**Kick-off: driverless pallet stacker**

Our warehouse customers want to move pallets at night between goods-in, floor lanes and low racks without drivers. We will build a driverless pallet stacker for them, 60 a year.

**Load.** It lifts 2,000 kg at a 600 mm load centre to a fork height of 2.8 m, and 1,300 kg to 3.7 m. It handles 800 x 1,200 mm pallets from the short side. Their two openings are 227.5 mm wide and 100 mm high, with a 145 mm block between them.

**Stability.** It must not tip on a 6 % side slope at any permitted load and height.

**Room.** Lowered, it passes doors 3.1 m high. It is at most 1,050 mm wide and 2,850 mm long, forks included. Mezzanine floors limit it to 2,200 kg with its battery.

**Pace.** It travels at 1.3 m/s or more with a full load, and lifts a full load to 2.8 m in under 25 s.

**Duty.** One eight-hour shift without charging: 15 pallets an hour, each carried 100 m and lifted once, with an empty run back. Sites have 48 V chargers whose contacts touch the truck's flank, 60 mm apart and 160 mm above the floor. The battery must also come out without a crane.

**Surroundings.** Indoors, dry, on smooth concrete, with people walking about. ISO 3691-4 applies. The truck must stop for people in its way, and a fault in one safety channel must not hide a stop command.

**Cost.** Factory cost should stay under EUR 45,000, with tooling spread over 300 trucks. Processes and suppliers are open.

# The design

**Legs inside the pallet**

A counterbalanced truck would carry 2,000 kg about 0.9 m ahead of its front axle. The length limit leaves its own mass centre some 0.75 m behind that axle, so it needs 2,400 kg just to balance. The limit is 2,200 kg. Legs outside the pallet need 800 + 2 x (100 + 30) = 1,060 mm, which is too wide.

So two legs enter the pallet's openings, and the forks wrap over them. The forks span 575 mm and are 1,259 mm long. Lowered, their tops stand at 93 mm, 7 mm under the pallet's boards. The load centre then lies 20 mm on the body's side of the load rollers' bogie pins.

**A mast that fits under the door**

A single-stage mast for 3.7 m would stand about 4 m high. A three-stage mast adds a pair of channels and more chain that this height doesn't need. Two stages suffice: a 2,050 mm cylinder stroke, doubled by a leaf chain, lifts the forks by 4,100 mm to 4,193 mm. The truck stands 2,808 mm high over its aerial.

Nobody looks through this mast, so one central cylinder replaces two at the sides. It carries twice the load and carriage plus the inner stage, about 45 kN. A 63 mm bore needs 144 bar for that; a 50 mm bore would need 229, above the pack's 180 bar relief. At 14 L/min the forks rise at 150 mm/s. A full stroke takes 6.4 L from the 9 L tank.

The extended rod is slender, so the mast's cross tie steadies the barrel near its top. Over the remaining 2.3 m a 50 mm rod buckles at about 120 kN. The chain carries 21.6 kN and breaks at 120. A burst valve guards the hose, and a sprung anchor lets a slack chain trip a switch.

**Sixty-five millimetres of fork, sixty-five of leg**

Each fork is a 6.35 mm blade on two 12.7 mm side bars, with two 25.4 mm ribs at the heel. There, 9.81 kN at 625 mm acts on 76.2 x 65 mm of S355: 114 MPa, so three times the load stays just below yield. Bars and ribs turn up into the shank in one piece, and no weld crosses the heel's 25 mm round.

The legs are 100 x 65 mm bars. Each bogie brings 13 kN, 740 mm behind the haunch that props the leg: about 140 MPa. Each bogie has two 85 mm rollers, which share the load over floor joints. A window in the blade gives them room, because its underside clears them by only 1.7 mm.

**One wheel that drives and steers**

Two differential drive wheels need a second traction motor, gearbox and inverter, which the cost aim speaks against. One 270 mm wheel under a slewing bearing does both jobs.

- **Traction.** A laden truck of 3,900 kg at 2 % rolling resistance needs 0.77 kN. The 10.8 N m motor through 24.8:1 at 95 % gives 254 N m, or 1.9 kN at the tyre, and 1.51 m/s at 2,650 rpm.
- **Holding.** The 32 N m spring-applied brake gives 793 N m at the wheel. That is 5.9 kN at the tyre. With only 5 kN on the wheel the tyre slips first, and grip sets the stopping distance.
- **Steering.** Turning the tyre on the spot under 15 kN takes about 0.7 x 15 kN x 24 mm = 250 N m. The 68 N m gear motor gives 393 N m through 104:18 teeth, about 375 after losses.

The wheel overhangs its gearcase, so two taper roller bearings with 96 mm between their pressure centres carry its shaft.

**Staying upright on narrow legs**

The pallet puts the load rollers only 390 mm apart. Sprung castors at x = ±338 mm widen the front. Rigid ones would lift the drive wheel off an uneven floor; these press with 2.6 kN each and leave the drive wheel an estimated 5 kN at least. Their rise is 5 mm. As the drive tyre wears, shims above the castors come out.

The model's load chart allows 2,000 kg up to 3,200 mm, falling evenly to 1,300 kg at full lift. With 2,000 kg at 3,200 mm the truck would tip at an estimated 6.7 % of side slope, and with 1,300 kg at the full 4,193 mm at 6.3 %. Mast play and a soft drive tyre could use up that last margin, so the chart must be cut to 2,000 kg up to 2,800 mm, falling evenly to 1,300 kg at 3,700 mm, and no load higher. The motion monitor enforces the chart from lift pressure and height.

**Battery across the body**

The shift needs 15 x (40 Wh lift + 45 Wh travel) plus 150 W for electronics: 1.43 kW, or 11.4 kWh. A 48 V, 360 Ah lead-acid battery gives 13.8 kWh at 80 % discharge. Lithium would save mass that we needn't save, at a higher price.

Its 827 mm tray lies across the 870 mm body and rolls out through a side door on six rollers. Slots in the rear wall let in air, and notches under the deck let hydrogen out.

**Seeing people, and stopping**

A safety scanner in the skirt looks ahead in the main direction of travel, body first. Rubber edges guard the flanks and sensors sit in the fork tips. Stop buttons and edges open two channels of a safety controller, which cuts the drives and drops the brake. With the forks raised, the motion monitor allows only creep speed. The same limit with the forks leading has yet to be set in it.

**Making sixty a year**

Press tools for hood and doors at EUR 150,000 would add EUR 500 to each truck. Folded sheet needs none, so the body has flat facets and straight bends.

- **Frame, carriage and forks** are cut from plate and flat bar, then welded. The bogie pins' bores are reamed after that.
- **Mast uprights** are sawn from standard mast section.
- **Gearcase and cover** are sand-cast in ductile iron, with 1.5° of draft. Three shafts need bearing seats, oil and a brake face in one stiff shell, and a pattern is affordable over 300 trucks.
- **Gears and shafts** are turned, and their teeth hobbed. The gearbox gears are case-hardened.
- **The steering bridge** is bolted on, so that it lies flat on the mill and its three seats are cut in one set-up.

Motors, hydraulic pack, cylinder, chain, wheels, sensors and safety controller are bought; the controller board for valve and lamps is our own.

**Leads and hoses**

Drive leads pass down the ring gear's 100 mm bore, inside the slewing bearing, and twist there. Steering is held to ±95°, with hard stops at ±100°. Carriage leads run over pulleys beside the chain sheave at a 70 mm radius. The hose bends at 100 mm.

**Assembly and service**

The chassis is welded and painted first. Bridge, bogies and castors follow, then the complete drive unit from below. The mast is bolted on with four M16 screws; electrics, battery and covers come last. The hydraulic pack slides out to the front. Two stop blocks come off the inner mast to draw out the carriage.

**Check against the brief**

- **Load and height:** reach met, at 4,193 mm for the 3,700 asked. Strength is to be tested: forks, legs and chain hold by calculation at the rated load, but the heel's round sees an estimated 180 MPa and would yield locally at three times that load. Forks must bear that without a lasting bend. The section as a whole stays just below yield, at 3 x 114 = 342 MPa, so S355 can stay if a test at that load shows none.
- **Pallets:** the forks fit, with 12.5 mm beside the fork on its tighter side and 7 mm above. Whether the truck docks within that is to be tested.
- **6 % side slope:** to be tested. Once cut, the load chart ends at the brief's own 2,000 kg at 2.8 m and 1,300 kg at 3.7 m, which is 400 and 493 mm below the heights where tipping is estimated at 6.7 and 6.3 %. The tilt test includes both loads.
- **Size:** met, at 930 x 2,575 x 2,808 mm within 1,050 x 2,850 x 3,100.
- **Mass:** about 1,900 kg estimated; to be weighed.
- **Travel and lift:** met by calculation, at 1.51 m/s body first and 18 s to 2.8 m, against 1.3 m/s and 25 s.
- **Shift:** 11.4 of 13.8 kWh; to be tested on site. Of the 240 s for each pallet, 200 m of travel take 132 and the lift 18, which leaves 90 for lowering, turning and docking; that pace is part of the test.
- **Charging and battery change:** met. Contacts sit 60 mm apart and 160 mm above the floor, and the battery's 411 x 627 mm end rolls out through a 441 x 695 mm opening. A hand-lifted chock holds it in.
- **Safety:** missed at the fork end. Buttons, edges and scanner stop the truck through two channels, each tip sensor through only one; conformity is to be assessed. Travel fork first relies on the tip sensors, so it must be held to creep speed and needs its own risk assessment. Two-channel safety scanners must watch the fork end for people, and their place has to be worked out. One like the front scanner, 102 mm wide and kept within the truck's 930 mm, would have its middle only 29 mm outside the carriage's posts, too little to look past them surely. Further out it needs a guard and must clear the chargers. Its height over the lowered forks, its fields and its leads follow from that place. Such scanners can't see past a carried pallet, so with one the truck may go fork first only into set-down places closed to people. Stopping distance is to be measured.
- **Cost:** not costed, so the EUR 45,000 isn't shown. Parts, labour and each truck's share of the tooling must be priced before release. Folded covers, one drive wheel, one cylinder and a lead-acid battery serve it.

Two limits remain. The leg noses clear only 19 mm, and a bump higher than a castor's spring travel unloads the drive wheel. The truck belongs on smooth floors. As that wheel alone brakes, each site's routes are measured before a truck runs there, steps over 3 mm are ground off and hollows deeper than that filled: of the castors' 5 mm, tyre wear takes up to 2 before a shim comes out.

**Blind behind the forks**

The model that follows has no fork-end scanners yet, nor the shorter load chart or the creep limit for travel fork first. They, the tilt test, the forks' test and the costing hold up its release; a rough floor, or a set-down place open to people, holds up only its own site.

design.py (build123d, millimetres) builds the pieces and their assembly, and ends with product, the parts list, where each made piece names the folder of its shop programs. Its other words: bodies: what moves as one, the first standing still; joins: how the copies of a body hold; joints: a tree, each at 0 in the pose drawn; stops: copies that meet at the end of a range; loops: pins that close a linkage; couples: gears, screws, belts and cables; rolls: how it runs on the floor; springs: their two ends; cables: drawn only; order: each copy with the way it comes from, and how far; show: about six seconds of the product at work; along: threaded on before the wire is fixed; carries: the load of its use; yearly: how many are made in a year; spec: the ratings, loads, sizes and flows of such a product; drives: what moves each axis; tools: tool points with their payload. Part 1 of 6:

FILE: design.py
"""Driverless pallet stacker with a two-stage mast. x runs across it, y from the skirt's front corners to the fork tips, z up."""

import math

from build123d import *


# Stock sheet and plate
T2, T3, T5, T6, T8, T10, T13, T16, T19, T25, T38 = 1.9, 3.04, 4.76, 6.35, 7.94, 9.53, 12.7, 15.88, 19.05, 25.4, 38.1
EDGE_BREAK = 0.3  # every cut edge of sheet and plate is deburred and rounded by this, with a brush or flap disc, before bending and coating; not drawn

# Body
HALF = 435  # half its width
SILL, SKIRT_TOP, SEAM, HOOD_TOP = 30, 243, 990, 1276
NOSE, TAIL = 38, 1022  # the crease stands NOSE ahead of the corners
LEAN, HOOD_LEAN, HOOD_SLOPE = 15.5, 25, 24
CORNER_R, HOOD_R = 13, 6  # inside radii of the upright corners and of the hood's edges
JOINT_Y, GAP = 320, 1.5  # where front doors and skirt meet the side walls; half a seam
WALL_IN, WALL_TOP, RETURN_X = HALF - T6, SEAM - GAP, 345
DOOR_Z, DOOR_RETURN = (247, 987), 12
HATCH_Y, HATCH_Z, HATCH_GAP = (441, 882), (242, 937), 2  # the battery door's opening
WINDOW_AT, WINDOW = (238, 592), (130, 113, 15)  # opening for the isolator
HINGE, HINGE_RISE, HINGE_SEAT, HINGE_HOLES, HINGE_OPENS = 60, 7, 6, (18, 20), 110
HATCH_OPENS = 170  # the battery door folds back, out of the battery's way
HINGE_Z, HOOD_HINGE_X, HOOD_HINGE_Y = (305, 865), 237, 782
LOCK_X, LOCK_Z, HOOD_LOCK_Z, HATCH_LOCK = 58, (333, 903), 1063, (852, 590)
LOCK_D, LOCK_FLAT, LOCK_GRIP, LOCK_CAM = 19, 16, 19.2, 45
KEEPER_SCREWS = [(890, HATCH_LOCK[1] + s * 36) for s in (-1, 1)]
SKIRT_SCREWS = [(348, 171), (412, 171)]
BLIND_HOLES = [(90, 212), (616, 212), (877, 212)]
HOOD_SEAM_X = 285  # weld seam between the hood's front and its corner returns
EDGE_Y, EDGE_OUT, CARRIER_Y, CARRIER_Z = (60, 925), 465, (65, 900), (32, 76)
EDGE_SCREWS, EDGE_LEAD = [(100 + 263 * k, 62) for k in range(4)], (400, 41)
GUARD_R, GUARD_Y, GUARD_FLAT, GUARD_TOP, SLIT = 100, 4, (92, -30), 234, (86, 133)
SCANNER_Y, SCANNER_BACK, SCANNER_R, SCANNER_TOP = -39, 15, 51, 225
SCANNER_DISPLAY, SCANNER_SLOT = (26, 30, 2), (7, 18)
SCANNER_SCREWS = [(s * 30, z) for s in (-1, 1) for z in (155, 205)]
SCANNER_FEET = [(s * 76, z) for s in (-1, 1) for z in (155, 205)]

# Control panel, as y and distance up the hood's slope
PANEL_WINDOW = [(390, 62), (690, 62), (690, 249), (456, 249)]
PANEL_SCREWS = [(377, 52), (706, 52), (706, 261), (472, 261)]
DISPLAY_AT, DISPLAY, DISPLAY_SCREWS = (603, 193), (160, 104), (144, 88)
PANEL_BUTTONS = {"start": (468, 190), "key": (457, 145), "socket": (449, 99), "mode": (553, 99), "reset": (607, 99), "stop": (661, 99)}
STOP_AT, BUTTON_HOLE = (848, 256), 22.3

# Frame
BASE_TOP, BASE_END, TAPER_END = SILL + T19, 1050, 1110  # the base plate runs out along each leg
HAUNCH_TOP, WELD_LAND = BASE_TOP + T38, 10
BULK_Y, DECK_Z = 430, 982
BAY_Y, DECK_TOP = BULK_Y + T13, DECK_Z + T5
MAST_Y = 900
TIE_Y = MAST_Y - T16
REAR_Y = TIE_Y - T13
CHEEK_X, CHEEK_Y, CHEEK_SCREWS_Y, CHEEK_TAP = 225, 90, (108, 130, 384, 408), 22
CHEEK_OUT, BRIDGE_GAP = CHEEK_X + T16, 2  # the bridge is bolted on the cheeks and stands clear of the walls
SWITCH_X, SWITCH_AT, SWITCH_SCREWS = 385, (258, 592), 42
MAST_BOLTS = [(s * 220, z) for s in (-1, 1) for z in (145, 912)]
RIB_Z, RIB_W = 940, 60  # stiffens the rear wall against the upper mast bolts
VENTS, VENT = [(32 * k, z) for k in range(-4, 5) for z in (350, 780)], (160, 16)  # air for the battery
GAS_VENTS, GAS_VENT_Z = [(-295, -225), (-105, 105), (225, 295)], 957  # let hydrogen out from right under the deck: 87 cm2 in all
ARCH_SCREWS = [(x, 966) for x in (-320, -130, 130, 320)]
DECK_SCREWS_X, DECK_GAP = (-380, -200, 200, 380), 2

# Battery: DIN 43531 A tray for 24 cells 3 PzS, on rollers
BATTERY, BATTERY_AT = (827, 411, 627), (-12.5, 658.5, 250)
TRACK_D, TRACK_X, TRACK_AXLE, TRACK_Z = 50, [-360 + 140 * k for k in range(6)], 15, (180, 240)
STRIPS, STRIP_X, STRIP_Z, STRIP_LEAD_IN = (8, 5), (-400, 420), (290, 330), 60  # front and rear guide, with 4.7 of play for the tray
CHOCK, CHOCK_STEM, CHOCK_GRIP, STAPLE_Z, CHOCK_PLAY = (130, 110), (80, 110), (95, 32), (235, 150), 1  # lifts out by hand from behind the sill; stops the tray 6 short of the door's lock

# Legs and load rollers
FORK_X, LEG_W, LEG_Z, LEG_Y, LEG_R = 195, 100, (19, 84), (480, 1730), 8
NOSE_Y, NOSE_Z = (1680, 1968), (19, 75)
BOGIE_Y, BOGIE_SPAN, ROLLER_D, ROLLER_W, PIN_D = 1840, 56, 85, 80, 20
# A bogie follows a step of 23, more than the nose clears, before it meets its stops; so both rollers always carry
BOGIE_SWING, BOGIE_STOP, LINK_IN, LINK_H = 12, (10, 25), 41.3, 40  # a stop's face from and to; half the room between the links
BOGIE_BUSH, SPRING_PIN, PIN_TAP = (PIN_D, 23, 10), (6, 40, 1.2), (8, 12)  # a bush bears 41 MPa at the rated load

# Castors
CASTOR_AT, CASTOR_D, CASTOR_W, CASTOR_H, CASTOR_TRAIL = (338, 200), 100, 80, 190, 28
CASTOR_PLATE, CASTOR_HOLES = (140, 175, 10), (105, 140)
ARM_PIVOT, ARM_SWING, CASTOR_SPRING = (-44, -125), (-2.4, 4), (32, 48, -78, -28)  # 3 of droop and 5 of rise; the spring's bore, diameter, foot and top
# The shims set the castors' rise with the truck on its wheels. One comes out on each side for each 2 that the drive tyre wears, and the
# navigation computer, which works the tyre's radius out from its map and the motor's encoder, calls for that.
CASTOR_SHIMS = 5
SHELF_Z, SHELF_FRONT = CASTOR_H + CASTOR_SHIMS * T2, 100

# Drive unit: z along the axles from the wheel's middle, x up from its axle
STEER_Y, STEER_RANGE, WHEEL_D, WHEEL_W = 225, 95, 270, 80
PINION_TEETH, FIRST_TEETH, WHEEL_TEETH, FIRST_MODULE, WHEEL_MODULE, BACKLASH = 17, 93, 77, 2, 2.5, 0.1
LAY_X = WHEEL_MODULE * (PINION_TEETH + WHEEL_TEETH) / 2
INPUT_X = LAY_X + FIRST_MODULE * (PINION_TEETH + FIRST_TEETH) / 2
CASE_ROUNDS, CASE_WALL, DRAFT, CAST_R = [(0, 112), (LAY_X, 108), (INPUT_X, 77)], 9, 1.5, 3
CASE_NOSE, CASE_PAD, CASE_BACK, CASE_FLOOR, SPLIT, COVER_TOP, BRAKE_SEAT, TAIL_TOP = 20, 42, 44, 54, 112, 124, 134, 153
EAR_X, EAR_Y, EAR_TOP = (147, 308), 121, 66
CASE_BOSS = 24  # round each screw and dowel, at the joint face
CASE_BOLTS = [(x, s * y) for x, y in ((-93, 65), (10, 113), (125, 109), (287, 59)) for s in (-1, 1)]
CASE_DOWELS, BREATHER = [(65, -111), (65, 111)], (150, 70)  # the breather's hole is the filler
DOWEL_HOLE, DOWEL_SLOT = 6.02, 1  # the cover is centred on the first dowel and clocked on the second, in a slot this much longer than wide
OIL_PLUGS = [(55, 82), (-92, 0)]  # level and drain; the first gear dips 26 and throws oil over the input shaft
HANGER_BOLTS, HANGER_DOWELS = ([(x, s * 104) for x in rows for s in (-1, 1)] for rows in ((205, 285), (245,)))
MOTOR_D, MOTOR_L, MOTOR_PILOT, MOTOR_FLANGE, MOTOR_HOLES, MOTOR_TAP = 166, 192, 70, (156, 12), (132, 132), 15
BRAKE_D, BRAKE_L, BRAKE_GRIP, BRAKE_TAP = 148, 54.9, 51, 12
BRAKE_SCREWS = [(66 * math.cos(math.radians(a)), 66 * math.sin(math.radians(a))) for a in (0, 120, 240)]
WHEEL_WEB, WHEEL_PILOT, WHEEL_BOLTS = (-16, -2), 45, (40, 6)  # six M10 of class 10.9 hold 1300 N m by friction
# The taper bearings stand back to back, 96 between their pressure centres; a shim under the tail cone sets them. Layshaft and input shaft float by 0.3.
WHEEL_BEARING, TAIL_BEARING, WHEEL_CUP_Z, TAIL_CUP_Z, TAIL_SHIM = (45, 85, 20.75, 19), (30, 62, 17.25, 16), 53, 117, 0.5  # 30209 and 30206
WHEEL_SEAL, INPUT_SEAL, BRAKE_SEAL, TAIL_CAP = (60, 90, 8), (20, 35, 7), (20, 30, 5), (68, 8)
WHEEL_SEAL_Z, INPUT_SEAL_Z, BRAKE_SEAL_Z, TAIL_CAP_Z = 29, 49, 126.5, TAIL_TOP - TAIL_CAP[1]  # the shoulders that they are pressed against
DRAIN = (50, 6, 2)  # recess behind the brake's disc, the slot that drains it, and their depth
LAY_BEARING_Z, INPUT_BEARING_Z, SEAT_PLAY, LEAD_IN = 49, 58, 0.015, 1  # NJ 204 and 6004; the middle of H7
# The layshaft's blind seat takes a roller bearing that comes apart: its inner ring is pressed on at the bench, and slides past the wheel gear into the rollers
PINION_BEARING, PINION_RACE = (20, 47, 14), (26.5, 29.7, 2.5)  # NJ 204 E; its inner ring's track, rib, and the rib's width
CASE_HUBS, COVER_HUBS = [(104, 62), (68, 63), (64, 70)], [(84, TAIL_TOP), (60, 133)]  # diameter and top
# Bores as x, diameter, mouth and floor: the case's from its joint face and from outside, then the cover's
CASE_SEATS = [(LAY_X, 47 + SEAT_PLAY, CASE_HUBS[1][1], LAY_BEARING_Z), (INPUT_X, 42 + SEAT_PLAY, CASE_HUBS[2][1], INPUT_BEARING_Z), (INPUT_X, INPUT_SEAL[1], INPUT_BEARING_Z, INPUT_SEAL_Z)]
NOSE_SEATS = [(0, WHEEL_SEAL[1], CASE_NOSE, WHEEL_SEAL_Z), (0, WHEEL_BEARING[1] + SEAT_PLAY, WHEEL_SEAL_Z, WHEEL_CUP_Z), (INPUT_X, MOTOR_PILOT + 0.03, CASE_PAD, CASE_PAD + 4)]
COVER_SEATS = [(LAY_X, 47 + SEAT_PLAY, SPLIT, 126.3), (INPUT_X, 42 + SEAT_PLAY, SPLIT, 124.3)]
TAIL_SEATS = [(0, TAIL_CAP[0], TAIL_TOP, TAIL_CAP_Z), (0, TAIL_BEARING[1] + SEAT_PLAY, TAIL_CAP_Z, TAIL_CUP_Z), (INPUT_X, BRAKE_SEAL[1], BRAKE_SEAT - DRAIN[2], BRAKE_SEAL_Z)]
CASE_WAYS, COVER_WAYS, LAY_RELIEF = [(0, 76), (INPUT_X, 25)], [(0, 54), (INPUT_X, 28)], 38  # the shafts pass these, as x and diameter
TAIL_END = TAIL_CUP_Z + TAIL_BEARING[2]
# Shafts as their first z, then diameter and end of each step; bearing seats k5; keys as width, height, length, middle
WHEEL_SHAFT = (-14, [(WHEEL_PILOT - 0.03, WHEEL_WEB[1]), (104, 12), (60, WHEEL_CUP_Z - WHEEL_BEARING[2]), (45.02, 65), (40, 96),
                     (36, TAIL_END - TAIL_BEARING[3] - TAIL_SHIM), (30.02, TAIL_END - 0.75)])
LAYSHAFT = (49.5, [(20.01, 63), (26, 64), (WHEEL_MODULE * (PINION_TEETH + 2), 92), (32, 94), (25, 111.5), (20.01, 125.5)])
INPUT_SHAFT = (0, [(19.98, 42), (20.01, 70), (26, 93), (FIRST_MODULE * (PINION_TEETH + 2), 111), (26, 112), (20.01, BRAKE_SEAT), (19.98, BRAKE_SEAT + 29)])
WHEEL_GEAR_Z, FIRST_GEAR_Z = (65, 91), (94, 110)
WHEEL_GEAR_KEY, FIRST_GEAR_KEY, MOTOR_KEY, BRAKE_KEY = (12, 8, 22, 78), (8, 7, 14, 102.5), (6, 6, 32, 20), (6, 6, 20, BRAKE_SEAT + 12.5)
KEY_DEPTH = {6: (3.5, 2.8), 8: (4, 3.3), 12: (5, 3.3)}  # DIN 6885, in shaft and hub
CIRCLIP = {20: (19, 1.2, 1.3), 35: (33, 1.5, 1.6), 40: (37.5, 1.75, 1.85)}  # DIN 471: groove, thickness, groove's width
CIRCLIP_RING = {20: (4, 2.6, 2, 4, 3.6), 35: (5.6, 3.9, 2.5, 5, 5), 40: (6, 4.4, 2.5, 5, 5.6)}  # lug, back, eye, lug's width, gap

# Steering
TABLE_Z, TABLE_D, CABLE_BORE = 452, 300, 100
RING_TEETH, STEER_TEETH, RING_MODULE, RING_FACE, RING_HUB = 104, 18, 3, 24, 26
SLEW, SLEW_PITCH, SLEW_INNER_R, SLEW_OUTER_R, SLEW_BOLTS = (160, 295, 35), 228, 96, 135, 8
RING_BOLTS = [(SLEW_INNER_R * math.cos(2 * math.pi * k / SLEW_BOLTS), SLEW_INNER_R * math.sin(2 * math.pi * k / SLEW_BOLTS)) for k in range(SLEW_BOLTS)]
RING_Z = TABLE_Z + T16
SLEW_Z = RING_Z + RING_HUB
SLEW_TOP, SLEW_SEAT = SLEW_Z + SLEW[2], (SLEW[1] + 0.08, 3)  # a recess in the bridge centres the outer ring
BRIDGE_Z = SLEW_TOP - SLEW_SEAT[1]
BRIDGE_TOP = BRIDGE_Z + T16
STEER_X = RING_MODULE * (RING_TEETH + STEER_TEETH) / 2
STEER_PILOT, STEER_HOLES, PINION_W, PINION_KEY = 64, (72, 72), 28, (6, 6, 20, 14)
PINION_Z = RING_Z - 2
HANGER_Y, HANGER_Z = (86, 135), 318
STOP_LUG, STOP_ANGLE, STOP_REACH = (40, 200), 100, 186  # the turntable's lug meets a stop on each cheek, before the cables wind up

# Hydraulic pack
PACK_AT, PACK_HOLES, TANK, HOSE_AT, HOSE_Z = (-330, 255), (168, 190), (140, 220, 320), (-300, 390), (100, 80)
HOSE_D, HOSE_BEND, HOSE_WAY_Z = 17, 100, 117  # hose EN 857 2SC, DN 10; it passes the bulkhead within its bend, above its run
PUMP_STUDS, PUMP_STUD_TOP, VALVE_AT, PRESSURE_AT = [(95, 26 * k) for k in (1, 0, -1)], 150, (-35, 120, 42), (105, 45, 42)

# Mast, drawn with the inner stage raised by RAISED and the forks by twice that
RAISED, STROKE = 100, 2050
CHANNEL = (130, 50, 15)  # depth, flange, wall
OUTER_X, INNER_Y, RAIL_GAP = 287, 920, 3
INNER_X = OUTER_X - CHANNEL[1] - RAIL_GAP
INNER_Z = (103 + RAISED, 2628 + RAISED)
DUCT, DUCT_Z, DUCT_HOLES = (50, 60, 4, 8), (1000, 2540), (1050, 1870)
DUCT_X, RAIL_Y = OUTER_X + DUCT[0] / 2, MAST_Y + CHANNEL[0] / 2
TIE_H, CROSS_TIE_Z, TIE_WAIST, CLAMP_SCREWS = 66, (2000, 2100), 68, [(-38, 2021), (38, 2021)]
CLAMP_SLOT, CLAMP_WASHER = (9.5, 5), (8.4, 24, 2)  # width, and float up and down: the cylinder stands on its foot alone
# At the rated load a carriage roller bears 24 kN and presses its track with 740 MPa
MAST_ROLLER_Z, CARRIAGE_ROLLER_Z = (145 + RAISED, 610 + RAISED), (155 + 2 * RAISED, 515 + 2 * RAISED)
STUB, STUB_HOLE, STUB_CLIP, GUIDE = (-11, [(49.9, 0), (64, 3.25), (39.98, 36)]), 50, 30.25, (40, 99.5, 25, 33)
GUIDE_SHIM = 1  # one on each side of a roller; moving one across sets the side play
# At the outer mast's head a roller on an eccentric carries the inner channel's rear flange, with 10 kN at most, and a pad guides its web
HEAD_ROLLER, HEAD_STUD, HEAD_COLLAR, HEAD_PLAY = (62, 29, 0.8), (24, 49.5, 25), (28, 22, 1), 0.2  # ring and shoulder; stud and thread; collar and throw
HEAD_Y, HEAD_Z = INNER_Y + CHANNEL[0] + HEAD_PLAY + HEAD_ROLLER[0] / 2, 2580
PAD_Y, PAD_Z, PAD_T, PAD_SHIM, PAD_SCREWS = (1034, 1072), (2502, 2546), 5, 1.52, [(1062, 2513), (1062, 2535)]  # the shim is picked to leave the play
HEAD_X = INNER_X + HEAD_PLAY + PAD_T + PAD_SHIM
# Two blocks on the top tie stop the carriage OVERRUN past its full lift, with its rollers still wholly in the channels
OVERRUN, TOP_STOP, TOP_STOP_X, TOP_STOP_SCREWS = 12, (30, 20, 70), 166, (18, 52)
TOP_STOP_Z = INNER_Z[1] - 2 - TOP_STOP[2]
RAM_Y, RAM_D, RAM_BORE, ROD_D, RAM_TOP = 952, 76, 63, 50, 2262
CHAIN_R, CHAIN, CHAIN_PITCH, END_LINKS = 70, (36, 18), 19.05, 8
YOKE_Z, YOKE_W, YOKE_IN, YOKE_BORE, SHEAVE_Z = 2270 + RAISED, 70, 24, 35, 2470 + RAISED
SOCKET = (2 * YOKE_IN, 60, 80, 25, 25)  # width, depth, height, bore, height of the set screw
SHEAVE = (39, 2 * CHAIN_R - CHAIN[1], 146, 38, 46)  # bore, tread, flanges, tread's width, width
SHEAVE_PIN = (-74, [(19.95, -39.5), (34.96, 39.5), (19.95, 74)])
YOKE_PLAY, YOKE_SHIM = 1.3, (35, 45, 1)  # each circlip stands this far off the welded yoke; shims of 0.1 to 2, picked to suit, leave 0.3
PULLEY_X, PULLEY_D, LEAD_X, LEAD_D = (40, 70), 158, (48, 62), 8
KEEPER_D, KEEPER_RISE = 12, CHAIN_R + CHAIN[1] / 2 + 9  # a bar 3 over the chain and the pulleys' rims keeps chain and leads on
ANCHOR_Z, ANCHOR_IN, ANCHOR_L, ANCHOR_PIN, ANCHOR_THREAD = (2180, 2085), 27, 240, 225, 182  # top of the cheeks, foot of the bolt
ANCHOR_TAIL = 64  # the carriage's bolt under its bar. It takes up 52 of chain and the mast's bolt 17: over 3 % of the length that wears
# The carriage's anchor is sprung: the chain's pull holds it up against a sleeve; slack, it drops by ANCHOR_DROP and leaves its switch
ANCHOR_SLEEVE, ANCHOR_SPRING, ANCHOR_WASHER, ANCHOR_DROP, SLACK_SWITCH = (17, 24, 26), (26, 34), (17.5, 56, 5), 8, (24, 2, 80)  # the switch's place, gap and length
LEAD_CLAMP = (32, 16, 30)
TOP_TIE, WIRE_LUG_Z = (INNER_X - 10, 75), INNER_Z[1] - 40  # half width and height: 13 clear of the outer flanges
REEL_X, REEL_Z, REEL_T, WIRE_AT = (-218, -116), (2323, 2406, 2454), 40, (-130, 874)
REEL_HUB_AT, REEL_HUB_SCREWS = (REEL_X[0] + 44, REEL_Z[0] + 42), (45, 45)
REEL_SCREWS = [(-180, 2345), (-140, 2385)]
# The home switch sees a flag on the carriage, so lowering ends at the same fork height however far the chain has stretched, and the height
# is referenced there. While it is made the slack switch is muted, and the forks may settle on the legs
HOME_AT, HOME_GAP, HOME_FLAG, SENSOR_H = (60, 1095), 8, 30, 30

# Crown, sensor housing and pendant
CROWN, CROWN_Z = [(136, 702), (349, 785), (349, 1043)], (2479, 2716)
LID_Z, LID_Y = CROWN_Z[1] - T2, 855
NAV_Y, NAV_TOP, NAV_HOLES, LID_SCREWS = 778, 2774, (108, 108), [(-265, 830), (265, 830)]
LAMP_AT, AERIAL_AT, AERIAL_TOP = (900, 2607), (810, 2670), 2808
HOUSING, HOUSING_Z, HOUSING_SCREWS_Z = [(102, 715), (248, MAST_Y - T3), (OUTER_X + 3, MAST_Y - T3)], (1750, 1988), (1766, 1972)
VISOR_X, VISOR_AT, VISOR_TILT, VISOR = 95, (458, 1821), 41, (225, 62)
VISOR_CHEEK = [(715, 1750), (715, 1986), (564, 1982), (520, 1878), (520, 1816), (540, 1795), (650, 1750)]
VISOR_PIVOTS, VISOR_DROP, CAMERA_SCREWS, SPOT_S = (110, 194), 32, [(s * 65, y) for s in (-1, 1) for y in (31, 146)], 184
PENDANT, PENDANT_Y, PENDANT_Z, HOLDER_SCREWS = (40, 75, 164), 1010, 1452, [(RAIL_Y + 8, 1505), (RAIL_Y + 8, 1550)]
HOLDER_LIP, HOLDER_SLOT = (10, 60), 18  # the lips keep the pendant upright; its lead leaves by the slot

# Carriage and forks
# At the rated load the heel's lower edge bears 108 MPa, so three times that load stays below yield. The heel's round, with 180, is dressed smooth
# and no weld crosses it: the blade's shoulders butt on bars and ribs at SHOULDER_Y, where there are 40
FORK_TOP, FORK_W, FORK_H, KNEE_R = 93 + 2 * RAISED, 185, 65, 40  # span of 575 for EUR pallets
HEEL_R, HEEL_RELIEF, SHOULDER_Y, SHANK_TIE = 25, 200, 1560, 55  # the shanks are welded to the face plate above their relief only
HEEL_Y, TAPER_Y, TONGUE_Y, TIP_Y, TIP_W, TIP_H = 1220, 2160, 2455, 2479, 84, 37
FORK_WINDOW, TIP_SCREWS, CLIP_SCREW = (1862, 217, 92), [(s * 15, y) for s in (-1, 1) for y in (2355, 2395)], (2400, FORK_TOP - 22)
FACE_X, FACE_Z, POST, POST_R = 385, (12 + 2 * RAISED, 512 + 2 * RAISED), (30, 55), 4
FACE_Y, SIDE_X = HEEL_Y - T13, INNER_X - CHANNEL[1] - RAIL_GAP
LEAD_WAY, LEAD_WAY_Z = (T8, 7), FORK_TOP - 24  # the tip sensor's lead runs in this groove of a fork's inner rib, on its neutral axis
RIB_END, RIB_TAPER = NOSE_Y[0] - 15, (145, 30)
RIB_X, SHANK_Y, SHANK_TOP = FORK_W / 2 - T13 - T25, FACE_Y - 85, FACE_Z[1] - 60
BAR_Z, BOX_Z, PROBE_Z = 210 + 2 * RAISED, 150 + 2 * RAISED, 60 + 2 * RAISED

# Gas springs, as y and z of their eyes
STRUT_X, STRUT_TOP, STRUT_FOOT, STRUT_L, STRUT_STROKE = 270, (712, 1223), (790, 1073), 265, 100
LUG_R, LUG_FILLET, LUG_SPINE = 14, 5, 16
LUG_RIB, LUG_TOE, LUG_FRONT_Y, LUG_SETBACK = 30, 5, 580, 4  # the lugs' ribs under hood and arch taper to toes, and end this far from the hinge line

# Electrical units as place and screw pattern: on the bulkhead x and z, on the deck x and y
TRACTION_AT, PUMP_AT, INVERTER_HOLES = (0, 850), (-175, 850), (135, 192)
SERVO_AT, SERVO_HOLES = (150, 880), (90, 144)
CONTACTOR_AT, CONTACTOR_HOLES = (255, 880), (0, 80)
FUSE_AT, FUSE_HOLES, PRECHARGE_AT = (375, 780), (0, 110), (300, 760)
PLUG_AT, PLUG_HOLES, PLUG, PLUG_POLES, PLUG_NOSE = (355, 912), (114, 0), (90, 38, 90), 40, 28  # the plug is pulled from the battery door
BLOCK_AT, BLOCK_HOLES, BLOCK_STUDS = (150, 770), (100, 0), (40, 30)
CHARGE_RELAY_AT, CHARGE_FUSE_AT = (355, 280), (355, 420)
SWITCHGEAR = [(SERVO_HOLES, SERVO_AT, 6), (PLUG_HOLES, PLUG_AT, 6), (BLOCK_HOLES, BLOCK_AT, 6),  # and the thickness of each foot
              *((CONTACTOR_HOLES, spot, 4) for spot in (CONTACTOR_AT, CHARGE_RELAY_AT, PRECHARGE_AT)), *((FUSE_HOLES, spot, 10) for spot in (FUSE_AT, CHARGE_FUSE_AT))]
CHARGE_AT, CHARGE_HOLES, CHARGE_POLES, CHARGE_SPIGOT = (740, 160), (170, 100), (60, 0), (26, 16)  # the spigots insulate the studs from the wall
CONVERTER_AT, CONVERTER_HOLES = (170, 545), (80, 170)
COMPUTER_AT, COMPUTER_HOLES, COMPUTER = (-320, 555), (120, 186), (150, 170, 60)
BUZZER_AT, BUZZER_HOLES = (-250, 350), (70, 0)
JACK_AT, JACK_PEGS = (-72, 44.4), 11.43  # pegs of an RJ45 jack
BOARD_AT, BOARD, BOARD_HOLES, BOARD_RISE = (-110, 540), (180, 110, 1.6), [(x, y) for x in (-84, 0, 84) for y in (-25, 25)], 12
BOX_COVER, BOX_HOLES, TERMINAL_PITCH = (200, 130, 50), (228, 90), 24
DIN_Y, DIN_L, DIN_HOLES = 730, 520, (504, 0)
ARCH_WAYS, ARCH_WAY_D = [(x, DUCT_HOLES[0]) for x in (DUCT_X, LEAD_X[0], -sum(LEAD_X) / 2, -DUCT_X)], 36
PENDANT_WAY, PENDANT_WAY_D = (RETURN_X - 20, SEAM + 18), 14
FAN_AT, FAN_HOLES = (130, 1170), (105, 105)

# Cable ways with their sizes, each lined by a grommet
DECK_WAYS, DECK_WAY = [(-120, 320), (120, 320)], (130, 60)
BULKHEAD_WAYS, SHELF_WAY, WAY_D = [(HOSE_AT[0], HOSE_WAY_Z), *((x, HOSE_Z[0]) for x in (170, 300))], (-HOSE_AT[0], HOSE_AT[1]), 40
BRIDGE_WAYS, HOME_WAY, SMALL_WAY_D = [HOSE_AT, (-170, 400), (170, 400)], (HOME_AT[0], 75), 30
HOUSING_WAY_Z = 1940

# ISO screws: pitch, clearance hole, socket head, key; button head and its height; countersunk head; hexagon, nut's height
PITCH = {3: 0.5, 4: 0.7, 5: 0.8, 6: 1, 8: 1.25, 10: 1.5, 12: 1.75, 16: 2}
TAP_DRILL = {3: 2.5, 4: 3.3, 5: 4.2, 6: 5, 8: 6.8, 10: 8.5, 12: 10.2, 16: 14}
CLEAR = {3: 3.4, 4: 4.5, 5: 5.5, 6: 6.6, 8: 9, 10: 11, 12: 13.5, 16: 17.5}
CAP = {3: (5.5, 2.5), 4: (7, 3), 5: (8.5, 4), 6: (10, 5), 8: (13, 6), 10: (16, 8), 12: (18, 10)}
BUTTON = {4: (7.6, 2.2, 2.5), 5: (9.5, 2.75, 3), 6: (10.5, 3.3, 4), 8: (14, 4.4, 5)}
SUNK = 2.24
CLINCH = {4: (5.4, 7.9), 5: (6.4, 8.7)}  # self-clinching nuts: hole, body
HEXAGON = {6: (10, 5.2), 16: (24, 14.8)}

UP, DOWN = (Align.CENTER, Align.CENTER, Align.MIN), (Align.CENTER, Align.CENTER, Align.MAX)
CUT = Mode.SUBTRACT
SIDES = (1, -1)


# ---------------------------------------------------------------- places and features


def tan(degrees):
    return math.tan(math.radians(degrees))


def polar(radius, degrees):
    return radius * math.cos(math.radians(degrees)), radius * math.sin(math.radians(degrees))


def at(point, normal, x_dir=None):
    return Plane(point, x_dir=x_dir, z_dir=normal).location


def across(y):
    """Stands a plate across the vehicle, its back at y: sketch x is x, sketch y is z."""
    return Pos(0, y, 0) * Rot(90, 0, 0)


def along(x, thick=0, side=1):
    """Stands a plate along the vehicle, from x outward on that side: sketch x is y, sketch y is z."""
    return Plane.YZ.offset(x if side > 0 else -x - thick).location


def outside(x, spots, side=1):
    """Places at y and z that look outward on that side."""
    return [at((side * x, y, z), (side, 0, 0)) for y, z in spots]


def grid(pitch, middle=(0, 0)):
    return sorted({(middle[0] + a * pitch[0] / 2, middle[1] + b * pitch[1] / 2) for a in SIDES for b in SIDES})


def circle_of(radius, count, middle=(0, 0)):
    return [(middle[0] + x, middle[1] + y) for x, y in (polar(radius, 360 * (k + 0.5) / count) for k in range(count))]


def on(place, spots, z=0, flip=False):
    """Places at spots of a face, z above it."""
    return [place * Pos(x, y, z) * Rot(180 * flip, 0, 0) for x, y in spots]


def symmetric(half):
    return [*half, *((-x, y) for x, y in reversed(half) if x)]


def outline(corners, radius=0, mode=Mode.ADD):
    area = sum(a[0] * b[1] - a[1] * b[0] for a, b in zip(corners, [*corners[1:], corners[0]]))
    face = Face(Wire.make_polygon(corners if area > 0 else corners[::-1]))
    add(face.fillet_2d(radius, face.vertices()) if radius else face, mode=mode)


def span(x0, x1, y0, y1, radius=0, mode=Mode.ADD):
    outline([(x0, y0), (x1, y0), (x1, y1), (x0, y1)], radius, mode)


def holes(d, spots):
    with Locations(*spots):
        Circle(d / 2, mode=CUT)


def block(x0, x1, y0, y1, z0, z1, mode=Mode.ADD):
    with Locations(((x0 + x1) / 2, (y0 + y1) / 2, (z0 + z1) / 2)):
        Box(abs(x1 - x0), abs(y1 - y0), abs(z1 - z0), mode=mode)


def rod(d, z0, z1, spots=((0, 0),), mode=Mode.ADD):
    with Locations(*[(x, y, (z0 + z1) / 2) for x, y in spots]):
        Cylinder(d / 2, abs(z1 - z0), mode=mode)


def pierce(d, places, depth):
    """Holes through a wall that lies under the places."""
    with Locations(*places):
        Cylinder(d / 2, 2 * depth + 0.2, mode=CUT)


def tap(d, places, depth):
    """Blind tapped holes, drilled three pitches deeper."""
    drilled = depth + 3 * PITCH[d]
    with Locations(*places):
        Cylinder(d / 2, depth, align=DOWN, mode=CUT)
        Cylinder(TAP_DRILL[d] / 2, drilled, align=DOWN, mode=CUT)
    with Locations(*[place * Pos(0, 0, -drilled) for place in places]):
        Cone(0, TAP_DRILL[d] / 2, TAP_DRILL[d] / 2 / tan(59), align=DOWN, mode=CUT)


def countersink(d, places, depth):
    pierce(CLEAR[d], places, depth)
    with Locations(*places):
        Cone(CLEAR[d] / 2, SUNK * d / 2, (SUNK * d - CLEAR[d]) / 2, align=DOWN, mode=CUT)


def seat(d, mouth, floor, spots, lead=LEAD_IN):
    """Bores with a lead-in at the mouth."""
    rod(d, mouth, floor, spots, CUT)
    with Locations(*on(HERE, spots, mouth, floor > mouth)):
        Cone(d / 2, d / 2 + lead, lead, align=DOWN, mode=CUT)


def keyseat(key, shaft_d):
    """Cuts a DIN 6885 keyseat in the +x side of a shaft."""
    width, _, length, middle = key
    with BuildSketch(Plane((shaft_d / 2 - KEY_DEPTH[width][0], 0, middle), (0, 0, 1), (1, 0, 0))) as slot:
        SlotOverall(length + 0.2, width)
    extrude(slot.sketch, amount=width, mode=CUT)


def keyway(width, bore, z0, z1):
    block(0, bore / 2 + KEY_DEPTH[width][1], -width / 2, width / 2, z0, z1, CUT)


def groove(d, z, way=1):
    """Cuts the groove of a circlip that bears at z and lies on that way from it."""
    root, _, width = CIRCLIP[d]
    with BuildSketch(Plane.XZ) as section:
        span(root / 2, d, z, z + way * width)
    revolve(section.sketch, Axis.Z, mode=CUT)


def stepped(shaft, lead=0.8):
    """Radius and z along a stepped shaft, with a lead-in on each outer corner."""
    z, steps = shaft
    sizes, points = [0, *(d for d, _ in steps), 0], []
    for k, (d, end) in enumerate(steps):
        first, last = (min(lead, 0.4 * (end - z)) * (d - other > 2 * lead) for other in (sizes[k], sizes[k + 2]))
        points += [(d / 2 - first, z)] + [(d / 2, z + first)] * bool(first) + [(d / 2, end - last)] * bool(last) + [(d / 2 - last, end)]
        z = end
    return points


def turn(profile, bore=0, lead=0.5, mode=Mode.ADD):
    """Revolves a profile about z, round a bore with a lead-in at each end."""
    low, high, r = profile[0][1], profile[-1][1], bore / 2
    inner = [(r + lead, high), (r, high - lead), (r, low + lead), (r + lead, low)] if bore and lead else [(r, high), (r, low)]
    with BuildSketch(Plane.XZ) as section:
        outline([*profile, *inner])
    revolve(section.sketch, Axis.Z, mode=mode)


def teeth(module, count, z0, z1):
    """Cuts the gaps of a 20 degree involute gear, with a tooth on +x."""
    pitch = module * count / 2
    base, root, rim = pitch * math.cos(math.radians(20)), pitch - 1.25 * module, pitch + 1.15 * module

    def flank(r, side):
        angle = math.acos(min(base / r, 1))
        half = (math.pi * module / 2 - BACKLASH) / (2 * pitch) + tan(20) - math.radians(20) - math.tan(angle) + angle
        return polar(r, side * (180 / count - math.degrees(half)))

    low = max(base, root)
    with BuildSketch(Plane.XY.offset(z0)) as gaps:
        with BuildLine():
            for side in SIDES:
                ThreePointArc(flank(low, side), flank(0.6 * low + 0.4 * rim, side), flank(rim, side))
                if low > root:
                    Line(flank(root, side), flank(low, side))
            Line(flank(root, 1), flank(root, -1))
            Line(flank(rim, 1), flank(rim, -1))
        make_face()
    gap = Solid.extrude(gaps.sketch.face(), (0, 0, z1 - z0))
    add([Rot(0, 0, 360 * (k + 0.5) / count) * gap for k in range(count)], mode=CUT)


def fold(thick, outer, base, *flanges):
    """Adds folded sheet. base: corners of the flat that stays, on the side that looks toward outer.
    Each flange: its inside radius and its corners, the first two on an edge of an earlier face."""
    faces = [[Vector(p) for p in corners] for corners in (base, *(corners for _, corners in flanges))]

    def winding(face):
        return sum((a.cross(b) for a, b in zip(face, face[1:] + face[:1])), Vector()).normalized()

    def edge(k, i):
        start, way = faces[k][i], (faces[k][(i + 1) % len(faces[k])] - faces[k][i]).normalized()
        return start, way, winding(faces[k]).cross(way)

    def carries(k, i, points):
        start, way, _ = edge(k, i)
        return all((p - start).cross(way).length < 1e-4 for p in points)

    normals = [winding(faces[0]) * math.copysign(1, winding(faces[0]).dot(Vector(outer)))]
    setbacks, bends = {}, []
    for k, (radius, _) in enumerate(flanges, 1):
        parent, i = next((j, i) for j in range(k) for i in range(len(faces[j])) if carries(j, i, faces[k][:2]))
        out, onward = -edge(parent, i)[2], edge(k, 0)[2]
        axis, angle = out.cross(onward).normalized(), out.get_angle(onward)
        convex = onward.dot(normals[parent]) < 0
        normals.append(normals[parent].rotate(Axis((0, 0, 0), axis), angle))
        setbacks[parent, i] = setbacks[k, 0] = (radius + thick * convex) * tan(angle / 2)
        bends.append((parent, i, k, axis, angle, -radius - thick if convex else radius))

    def corner(k, i):
        before = (i - 1) % len(faces[k])
        (_, way, inward), (start, _, other) = edge(k, before), edge(k, i)
        point = start + inward * setbacks.get((k, before), 0)
        return point + way * ((setbacks.get((k, i), 0) - (point - start).dot(other)) / way.dot(other))

    solids = [Solid.extrude(Face(Wire.make_polygon([corner(k, i) for i in range(len(face))])), normals[k] * -thick) for k, face in enumerate(faces)]
    for parent, i, k, axis, angle, offset in bends:
        reach = []
        for j, e in ((parent, i), (k, 0)):
            count, way = len(faces[j]), edge(j, e)[1]
            relief = [thick * ((j, n % count) in setbacks) for n in (e - 1, e + 1)]
            reach.append(sorted(p.dot(axis) for p in (corner(j, e) + way * relief[0], corner(j, (e + 1) % count) - way * relief[1])))
        start = corner(parent, i)
        a, b = (start + axis * (s - start.dot(axis)) for s in (max(r[0] for r in reach), min(r[1] for r in reach)))
        deep = normals[parent] * -thick
        solids.append(Solid.revolve(Face(Wire.make_polygon([a, b, b + deep, a + deep])), angle, Axis(a + normals[parent] * offset, axis)))
    add(solids[0].fuse(*solids[1:], tol=1e-5).solids())


def fold_path(thick, radius, path, z0, z1, outer):
    """Adds sheet that is folded along a path in plan, from z0 to z1; outer is seen from its first stretch."""
    faces = [[(*a, z0), (*a, z1), (*b, z1), (*b, z0)] for a, b in zip(path, path[1:])]
    fold(thick, outer, faces[0], *((radius, face) for face in faces[1:]))


def front(x, z):
    """y of the doors' face."""
    return NOSE * (abs(x) / HALF - 1) + (z - SKIRT_TOP) * tan(LEAN)


def brow(x, z):
    """y of the hood's front."""
    return front(x, SEAM) + (z - SEAM) * tan(HOOD_LEAN)


def flank(z):
    """x of the hood's side."""
    return HALF - (z - SEAM) * tan(HOOD_SLOPE)


def lock_place(face, lean, z, way):
    """A lock in a leaning face, its cam pointing up (1) or down (-1)."""
    return at((LOCK_X, face(LOCK_X, z), z), (NOSE / HALF, -1, tan(lean)), (0, way * tan(lean), way))


def slope(side=1):
    """The hood's side: sketch x is y times side, sketch y runs up the slope from the seam."""
    return at((side * HALF, 0, SEAM), (side, 0, tan(HOOD_SLOPE)), (0, side, 0))


def lock_holes(places, depth):
    with BuildSketch(*[Plane(place) for place in places]) as cutout:
        Circle(LOCK_D / 2 + 0.15)
        Rectangle(2 * LOCK_D, LOCK_FLAT + 0.3, mode=Mode.INTERSECT)
    extrude(cutout.sketch, amount=depth + 1, both=True, mode=CUT)


def leaf_spots(hinges, way, z=0):
    """Screw places on the fixed (1) or swinging (-1) leaf of hinges."""
    return [hinge * Pos(way * HINGE_HOLES[0], s * HINGE_HOLES[1], z) for hinge in hinges for s in SIDES]


DOOR_LOCKS = [lock_place(front, LEAN, LOCK_Z[0], -1), lock_place(front, LEAN, LOCK_Z[1], 1)]
HOOD_LOCK_AT = lock_place(brow, HOOD_LEAN, HOOD_LOCK_Z, -1)
HATCH_LOCK_AT = at((HALF, *HATCH_LOCK), (1, 0, 0), (0, 1, 0))
DOOR_HINGES = {s: [at((s * HALF, JOINT_Y, z), (s, 0, 0), (0, 1, 0)) for z in HINGE_Z] for s in SIDES}
HATCH_HINGES = [at((HALF, HATCH_Y[0] + HATCH_GAP / 2, z), (1, 0, 0), (0, -1, 0)) for z in HINGE_Z]
HOOD_HINGES = [at((s * HOOD_HINGE_X, HOOD_HINGE_Y, HOOD_TOP), (0, 0, 1), (0, 1, 0)) for s in SIDES]
DRIVE = at((0, STEER_Y, WHEEL_D / 2), (1, 0, 0), (0, 0, 1))
VISOR_PLACE = Pos(0, *VISOR_AT) * Rot(VISOR_TILT, 0, 0)
HERE = Location()


# ---------------------------------------------------------------- chassis


def leg_taper(inset):
    """Plan of the base plate's edge, from the side wall to where it runs out on the outside of a leg."""
    back, outer = TAIL - T6 - inset, FORK_X + LEG_W / 2
    return [(WALL_IN - inset, back - 12), (WALL_IN - inset - 12, back), (RETURN_X - 10 - inset, back), (RETURN_X - 10 - inset, BASE_END - 10 - inset), (outer + 18 - inset, TAPER_END - inset)]


def make_base_plate():
    inner = FORK_X - LEG_W / 2
    with BuildPart() as plate:
        with BuildSketch():
            outline(symmetric([(WALL_IN, BAY_Y), *leg_taper(0), (inner - 8, TAPER_END), (inner - 50, BASE_END)]))
            span(HOME_AT[0] - 22, HOME_AT[0] + 22, RAM_Y, HOME_AT[1] + 42, 8)  # carries the home switch
            for s in SIDES:  # each leg is clamped against the inner side of its slot and welded all round
                span(s * inner, s * (inner + LEG_W + GAP), LEG_Y[0], TAPER_END, mode=CUT)
            holes(32, [(0, RAM_Y)])
            holes(5, grid((0, 44), HOME_AT))
        extrude(amount=T19)
    return plate.part


def make_leg_haunch():  # props the leg against the side wall's corner and carries the mast; the seam's end is ground out
    outer = FORK_X + LEG_W / 2
    with BuildPart() as haunch:
        with BuildSketch():
            outline([(outer, TIE_Y), (WALL_IN - WELD_LAND, TIE_Y), *leg_taper(WELD_LAND), (outer, TAPER_END - WELD_LAND)])
        extrude(amount=T38)
    return haunch.part


def make_bulkhead():  # carries the drives and spreads their heat
    with BuildPart() as plate:
        with BuildSketch():
            span(-WALL_IN, WALL_IN, SILL, DECK_Z)
            holes(WAY_D, BULKHEAD_WAYS)
            with Locations(PLUG_AT):
                RectangleRounded(PLUG[0] + 1, PLUG[1] + 1, 4, mode=CUT)
            holes(6, [*grid(INVERTER_HOLES, TRACTION_AT), *grid(INVERTER_HOLES, PUMP_AT)])
            holes(5, [screw for pattern, spot, _ in SWITCHGEAR for screw in grid(pattern, spot)])
        extrude(amount=T13)
        tap(6, [at((x, DECK_Z, T13 / 2), (0, 1, 0)) for x in DECK_SCREWS_X], 14)
    return plate.part


def make_rear_wall():
    slot = LEG_W / 2 + 1
    with BuildPart() as plate:
        with BuildSketch():
            span(-WALL_IN, WALL_IN, BASE_TOP, DECK_Z)
            for s in SIDES:
                span(s * FORK_X - slot, s * FORK_X + slot, 0, LEG_Z[1], mode=CUT)
            span(HALF - 30, HALF + 30, HATCH_LOCK[1] - 55, HATCH_LOCK[1] + 55, 8, CUT)  # room for the battery door's cam
            span(-24, 24, 0, HOSE_Z[1] + 22, 10, CUT)
            holes(SMALL_WAY_D, [HOME_WAY])
            with Locations(*VENTS):
                SlotOverall(*VENT, rotation=90, mode=CUT)
            for vent in GAS_VENTS:
                span(*vent, GAS_VENT_Z, DECK_Z + 20, 8, CUT)
            holes(CLEAR[16], MAST_BOLTS)
            holes(8, ARCH_SCREWS)
        extrude(amount=T13)
        tap(6, [at((x, DECK_Z, T13 / 2), (0, 1, 0)) for x in DECK_SCREWS_X], 14)
    return plate.part


def make_wall_rib():
    with BuildPart() as rib:
        with BuildSketch():
            span(-WALL_IN, WALL_IN, REAR_Y - RIB_W, REAR_Y)
        extrude(amount=T13)
    return rib.part


def side_wall(side):
    with BuildPart() as wall:
        fold_path(T6, 8, [(side * HALF, JOINT_Y + GAP), (side * HALF, TAIL), (side * RETURN_X, TAIL)], SILL, WALL_TOP, (side, 0, 0))
        pierce(6, [*leaf_spots(DOOR_HINGES[side], 1), *outside(HALF, EDGE_SCREWS[1:], side)], T6)
        pierce(CLEAR[8], outside(HALF, SKIRT_SCREWS, side), T6)
        pierce(7, outside(HALF, BLIND_HOLES[1:], side), T6)
        pierce(10, outside(HALF, [EDGE_LEAD], side), T6)
        if side > 0:
            block(WALL_IN - 1, HALF + 1, *HATCH_Y, *HATCH_Z, CUT)
            pierce(6, leaf_spots(HATCH_HINGES, 1), T6)
            pierce(CLEAR[5], outside(HALF, KEEPER_SCREWS), T6)
        else:  # seat of the charging plate
            pierce(6, outside(HALF, grid(CHARGE_HOLES, CHARGE_AT), side), T6)
            pierce(CHARGE_SPIGOT[0] + 1, outside(HALF, grid(CHARGE_POLES, CHARGE_AT), side), T6)
    return wall.part


def make_door_wall():
    return side_wall(1)


def make_far_wall():
    return side_wall(-1)


def make_wall_cap():  # keeps the rear post from twisting: it butts on the rear wall, and an 8 mm fillet from below joins the two
    wide, long = WALL_IN - RETURN_X, TAIL - T6 - TIE_Y
    with BuildPart() as cap:
        with BuildSketch() as plan:
            span(0, wide, 0, long)
            fillet(plan.vertices().group_by(Axis.Y)[-1].sort_by(Axis.X)[-1], 8.5)
        extrude(amount=T8)
    return cap.part


CHEEK_TAPS = [at((y, BRIDGE_Z, T16 / 2), (0, 1, 0)) for y in CHEEK_SCREWS_Y]
CHEEK_SCREWS = [(s * (CHEEK_X + T16 / 2), y) for s in SIDES for y in CHEEK_SCREWS_Y]


def make_drive_cheek():  # both are welded in with a jig plate on their top edges
    with BuildPart() as cheek:
        with BuildSketch():
            span(CHEEK_Y, BULK_Y, CASTOR_H, BRIDGE_Z)
            span(CHEEK_Y + 70, BULK_Y - 70, CASTOR_H + 70, BRIDGE_Z - 90, 30, CUT)  # hand hole for brake and encoder
        extrude(amount=T16)
        tap(8, CHEEK_TAPS, CHEEK_TAP)
    return cheek.part


STEER_SEATS = [(s * STEER_X, STEER_Y) for s in SIDES]


def bridge_plate(pilot):
    edge, back, wall = CHEEK_OUT + 12, BULK_Y - BRIDGE_GAP, BRIDGE_GAP - WALL_IN
    with BuildPart() as plate:
        with BuildSketch():
            outline([(120, 70), (edge, CHEEK_Y), (edge, back), (wall, back), (wall, 140), (-edge, 140), (-edge, CHEEK_Y), (-120, 70)])
            holes(CLEAR[8], CHEEK_SCREWS)
            holes(SLEW_PITCH + 8, [(0, STEER_Y)])
            holes(CLEAR[10], circle_of(SLEW_OUTER_R, SLEW_BOLTS, (0, STEER_Y)))
            holes(pilot, STEER_SEATS)
            holes(6, [spot for middle in STEER_SEATS for spot in grid(STEER_HOLES, middle)])
            span(PACK_AT[0] - TANK[0] / 2 - 2, PACK_AT[0] + TANK[0] / 2 + 2, 0, PACK_AT[1] + TANK[1] / 2 + 2, 12, CUT)  # the pack slides out to the front
            holes(8, grid(PACK_HOLES, PACK_AT))
            holes(SMALL_WAY_D, BRIDGE_WAYS)
        extrude(amount=T16)
    return plate.part


def make_bridge():  # carries the slewing bearing, the steering motor and the hydraulic pack; its three seats fix the gears' centres
    with BuildPart() as bridge:
        add(bridge_plate(STEER_PILOT + 0.03))
        seat(SLEW_SEAT[0], 0, SLEW_SEAT[1], [(0, STEER_Y)], 0.5)
    return bridge.part

def make_steering_stop():
    half, turn_by = STOP_LUG[0] / 2, 90 - STOP_ANGLE
    root = (CHEEK_X - polar(half, turn_by - 90)[0]) / math.cos(math.radians(turn_by))
    (x0, y0), (x1, y1) = ([a + b for a, b in zip(polar(reach, turn_by), polar(half, turn_by - 90))] for reach in (STOP_REACH, root))
    with BuildPart() as buffer:
        with BuildSketch():
            outline([(x0, y0), (x1, y1), (x1, y1 - 50), (x0, y0 - 25)])
        extrude(amount=T10)
    return buffer.part


def make_castor_shelf():  # welded to cheek, bulkhead and side wall; the skirt passes its front part. The castor is screwed to it from below
    seam = JOINT_Y + GAP + WELD_LAND
    with BuildPart() as shelf:
        with BuildSketch():
            outline([(CHEEK_OUT, SHELF_FRONT), (WALL_IN - 8, SHELF_FRONT), (WALL_IN - 8, seam - 8), (WALL_IN, seam), (WALL_IN, BULK_Y), (CHEEK_OUT, BULK_Y)])
            holes(10, grid(CASTOR_HOLES, CASTOR_AT))
            holes(WAY_D, [SHELF_WAY])
        extrude(amount=T16)
    return shelf.part


def make_castor_shim():
    with BuildPart() as shim:
        with BuildSketch():
            RectangleRounded(*CASTOR_PLATE[:2], 8)
            holes(CLEAR[10], grid(CASTOR_HOLES))
        extrude(amount=T2)
    return shim.part


def make_roller_rail():
    with BuildPart() as rail:
        with BuildSketch():
            span(-400, 400, *TRACK_Z)
            with Locations(*[(x, BATTERY_AT[2] - TRACK_D / 2 + 20) for x in TRACK_X]):
                SlotCenterToCenter(40, TRACK_AXLE + 0.4, rotation=90, mode=CUT)
        extrude(amount=T13)
    return rail.part


def guide_strip(thick):
    """Keeps the battery in line on its rollers; the end at the door is bevelled. Its back is on y = 0."""
    with BuildPart() as strip:
        with BuildSketch():
            outline([(STRIP_X[0], 0), (STRIP_X[1], 0), (STRIP_X[1] - thick * tan(STRIP_LEAD_IN), thick), (STRIP_X[0], thick)])
        extrude(amount=STRIP_Z[1] - STRIP_Z[0])
    return strip.part


def make_front_strip():
    return guide_strip(STRIPS[0])


def make_rear_strip():
    return guide_strip(STRIPS[1])


def make_battery_chock():  # keeps the battery from rolling out; it hangs by its shoulders and is lifted out by its grip
    (wide, high), (stem, deep) = CHOCK, CHOCK_STEM
    with BuildPart() as chock:
        with BuildSketch() as face:
            outline(symmetric([(stem / 2 - 6, -deep), (stem / 2, 6 - deep), (stem / 2, 0), (wide / 2, 0), (wide / 2, high)]))
            fillet(face.vertices().group_by(Axis.Y)[-1], 15)
            with Locations((0, high - 20 - CHOCK_GRIP[1] / 2)):
                SlotOverall(*CHOCK_GRIP, mode=CUT)
        extrude(amount=T25)
    return chock.part


def make_chock_staple():  # two of them on the side wall make the chock's socket
    half = CHOCK_STEM[0] / 2 + 1.5 * CHOCK_PLAY
    with BuildPart() as staple:
        with BuildSketch():
            span(-T25 - 25, 0, -half - 28, half + 28)
            span(-T25 - CHOCK_PLAY, 0, -half, half, mode=CUT)
        extrude(amount=T13)
    return staple.part


def make_switch_plate():
    y, z = SWITCH_AT
    with BuildPart() as plate:
        with BuildSketch():
            span(-100, BULK_Y - y, -78, 78)
            holes(62, [(0, 0)])
            holes(5, circle_of(SWITCH_SCREWS, 4))
        extrude(amount=T5)
    return plate.part


def make_leg():
    with BuildPart() as leg:
        Box(LEG_W, LEG_Y[1] - LEG_Y[0], LEG_Z[1] - LEG_Z[0], align=(Align.CENTER, Align.MIN, Align.MIN))
        fillet(leg.edges().filter_by(Axis.Y), LEG_R)
    return leg.part


NOSE_LOW, NOSE_HIGH = (z - ROLLER_D / 2 for z in NOSE_Z)


def make_nose_plate():
    with BuildPart() as plate:
        with BuildSketch() as side:
            span(NOSE_Y[0] - BOGIE_Y, NOSE_Y[1] - BOGIE_Y, NOSE_LOW, NOSE_HIGH)
            fillet(side.vertices().group_by(Axis.X)[0], 16)
            holes(PIN_D, [(0, 0)])
        extrude(amount=T13)
    return plate.part


def make_pinned_plate():  # the nose plate on a leg's inner side; a spring pin through it and the bogie pin keeps that from walking and turning
    with BuildPart() as plate:
        add(make_nose_plate())
        pierce(SPRING_PIN[0], [at((0, 0, T13 / 2), (0, 1, 0))], NOSE_HIGH)
    return plate.part


def make_nose_end():
    with BuildPart() as end:
        with BuildSketch():
            span(-LEG_W / 2, LEG_W / 2, NOSE_LOW, NOSE_HIGH)
        extrude(amount=T13)
    return end.part


def make_bogie_stop():  # inside each nose plate; at the end of its swing the link's back lies flat on one of the two slopes
    near, far = ((reach, LINK_H / 2 / math.cos(math.radians(BOGIE_SWING)) + reach * tan(BOGIE_SWING)) for reach in BOGIE_STOP)
    with BuildPart() as buffer:
        with BuildSketch():
            outline(symmetric([near, far, (far[0], NOSE_HIGH)]))
        extrude(amount=T8)
    return buffer.part


def make_bogie_link():  # 105 MPa at the rated load
    with BuildPart() as link:
        with BuildSketch():
            SlotCenterToCenter(2 * BOGIE_SPAN, LINK_H)
            holes(PIN_D, grid((2 * BOGIE_SPAN, 0)))
            holes(BOGIE_BUSH[1], [(0, 0)])
        extrude(amount=T8)
    return link.part


BOGIE_PIN = (-LEG_W / 2 - T13 - 1, [(PIN_D - 0.06, LEG_W / 2 + T13 + 1)])
ROLLER_PIN = (-LINK_IN - T8, [(PIN_D - 0.04, LINK_IN + T8)])  # shut in between the nose plates
CROSS_HOLE = at((0, 0, -(LEG_W + T13) / 2), (0, 1, 0))


def make_bogie_pin():  # a screw in its outer end turns it to the cross hole, and draws it
    with BuildPart() as pin:
        turn(stepped(BOGIE_PIN))
        tap(PIN_TAP[0], [Pos(0, 0, BOGIE_PIN[1][0][1])], PIN_TAP[1])
        pierce(SPRING_PIN[0], [CROSS_HOLE], PIN_D)
    return pin.part


def make_roller_pin():
    with BuildPart() as pin:
        turn(stepped(ROLLER_PIN))
    return pin.part


# ---------------------------------------------------------------- skirt, doors and hood


def make_skirt():
    x, y = GUARD_FLAT
    with BuildPart() as skirt:
        fold_path(T6, CORNER_R, symmetric([(HALF, JOINT_Y - GAP), (HALF, 0), (x, y)]), SILL, SKIRT_TOP, (1, 0, 0))
        block(-SCANNER_R - 4, SCANNER_R + 4, y - 1, y + T6 + 1, SLIT[0] - 10, SCANNER_TOP + 2, CUT)
        pierce(6, on(across(y), SCANNER_FEET), T6)
        for s in SIDES:
            pierce(6, outside(HALF, EDGE_SCREWS[:1], s), T6)
            pierce(7, outside(HALF, BLIND_HOLES[:1], s), T6)
    return skirt.part


def make_skirt_tab():
    with BuildPart() as tab:
        with BuildSketch():
            span(JOINT_Y - 50, BULK_Y - 3, SKIRT_SCREWS[0][1] - 20, SKIRT_SCREWS[0][1] + 20, 4)
            holes(8, SKIRT_SCREWS)
        extrude(amount=T10)
    return tab.part
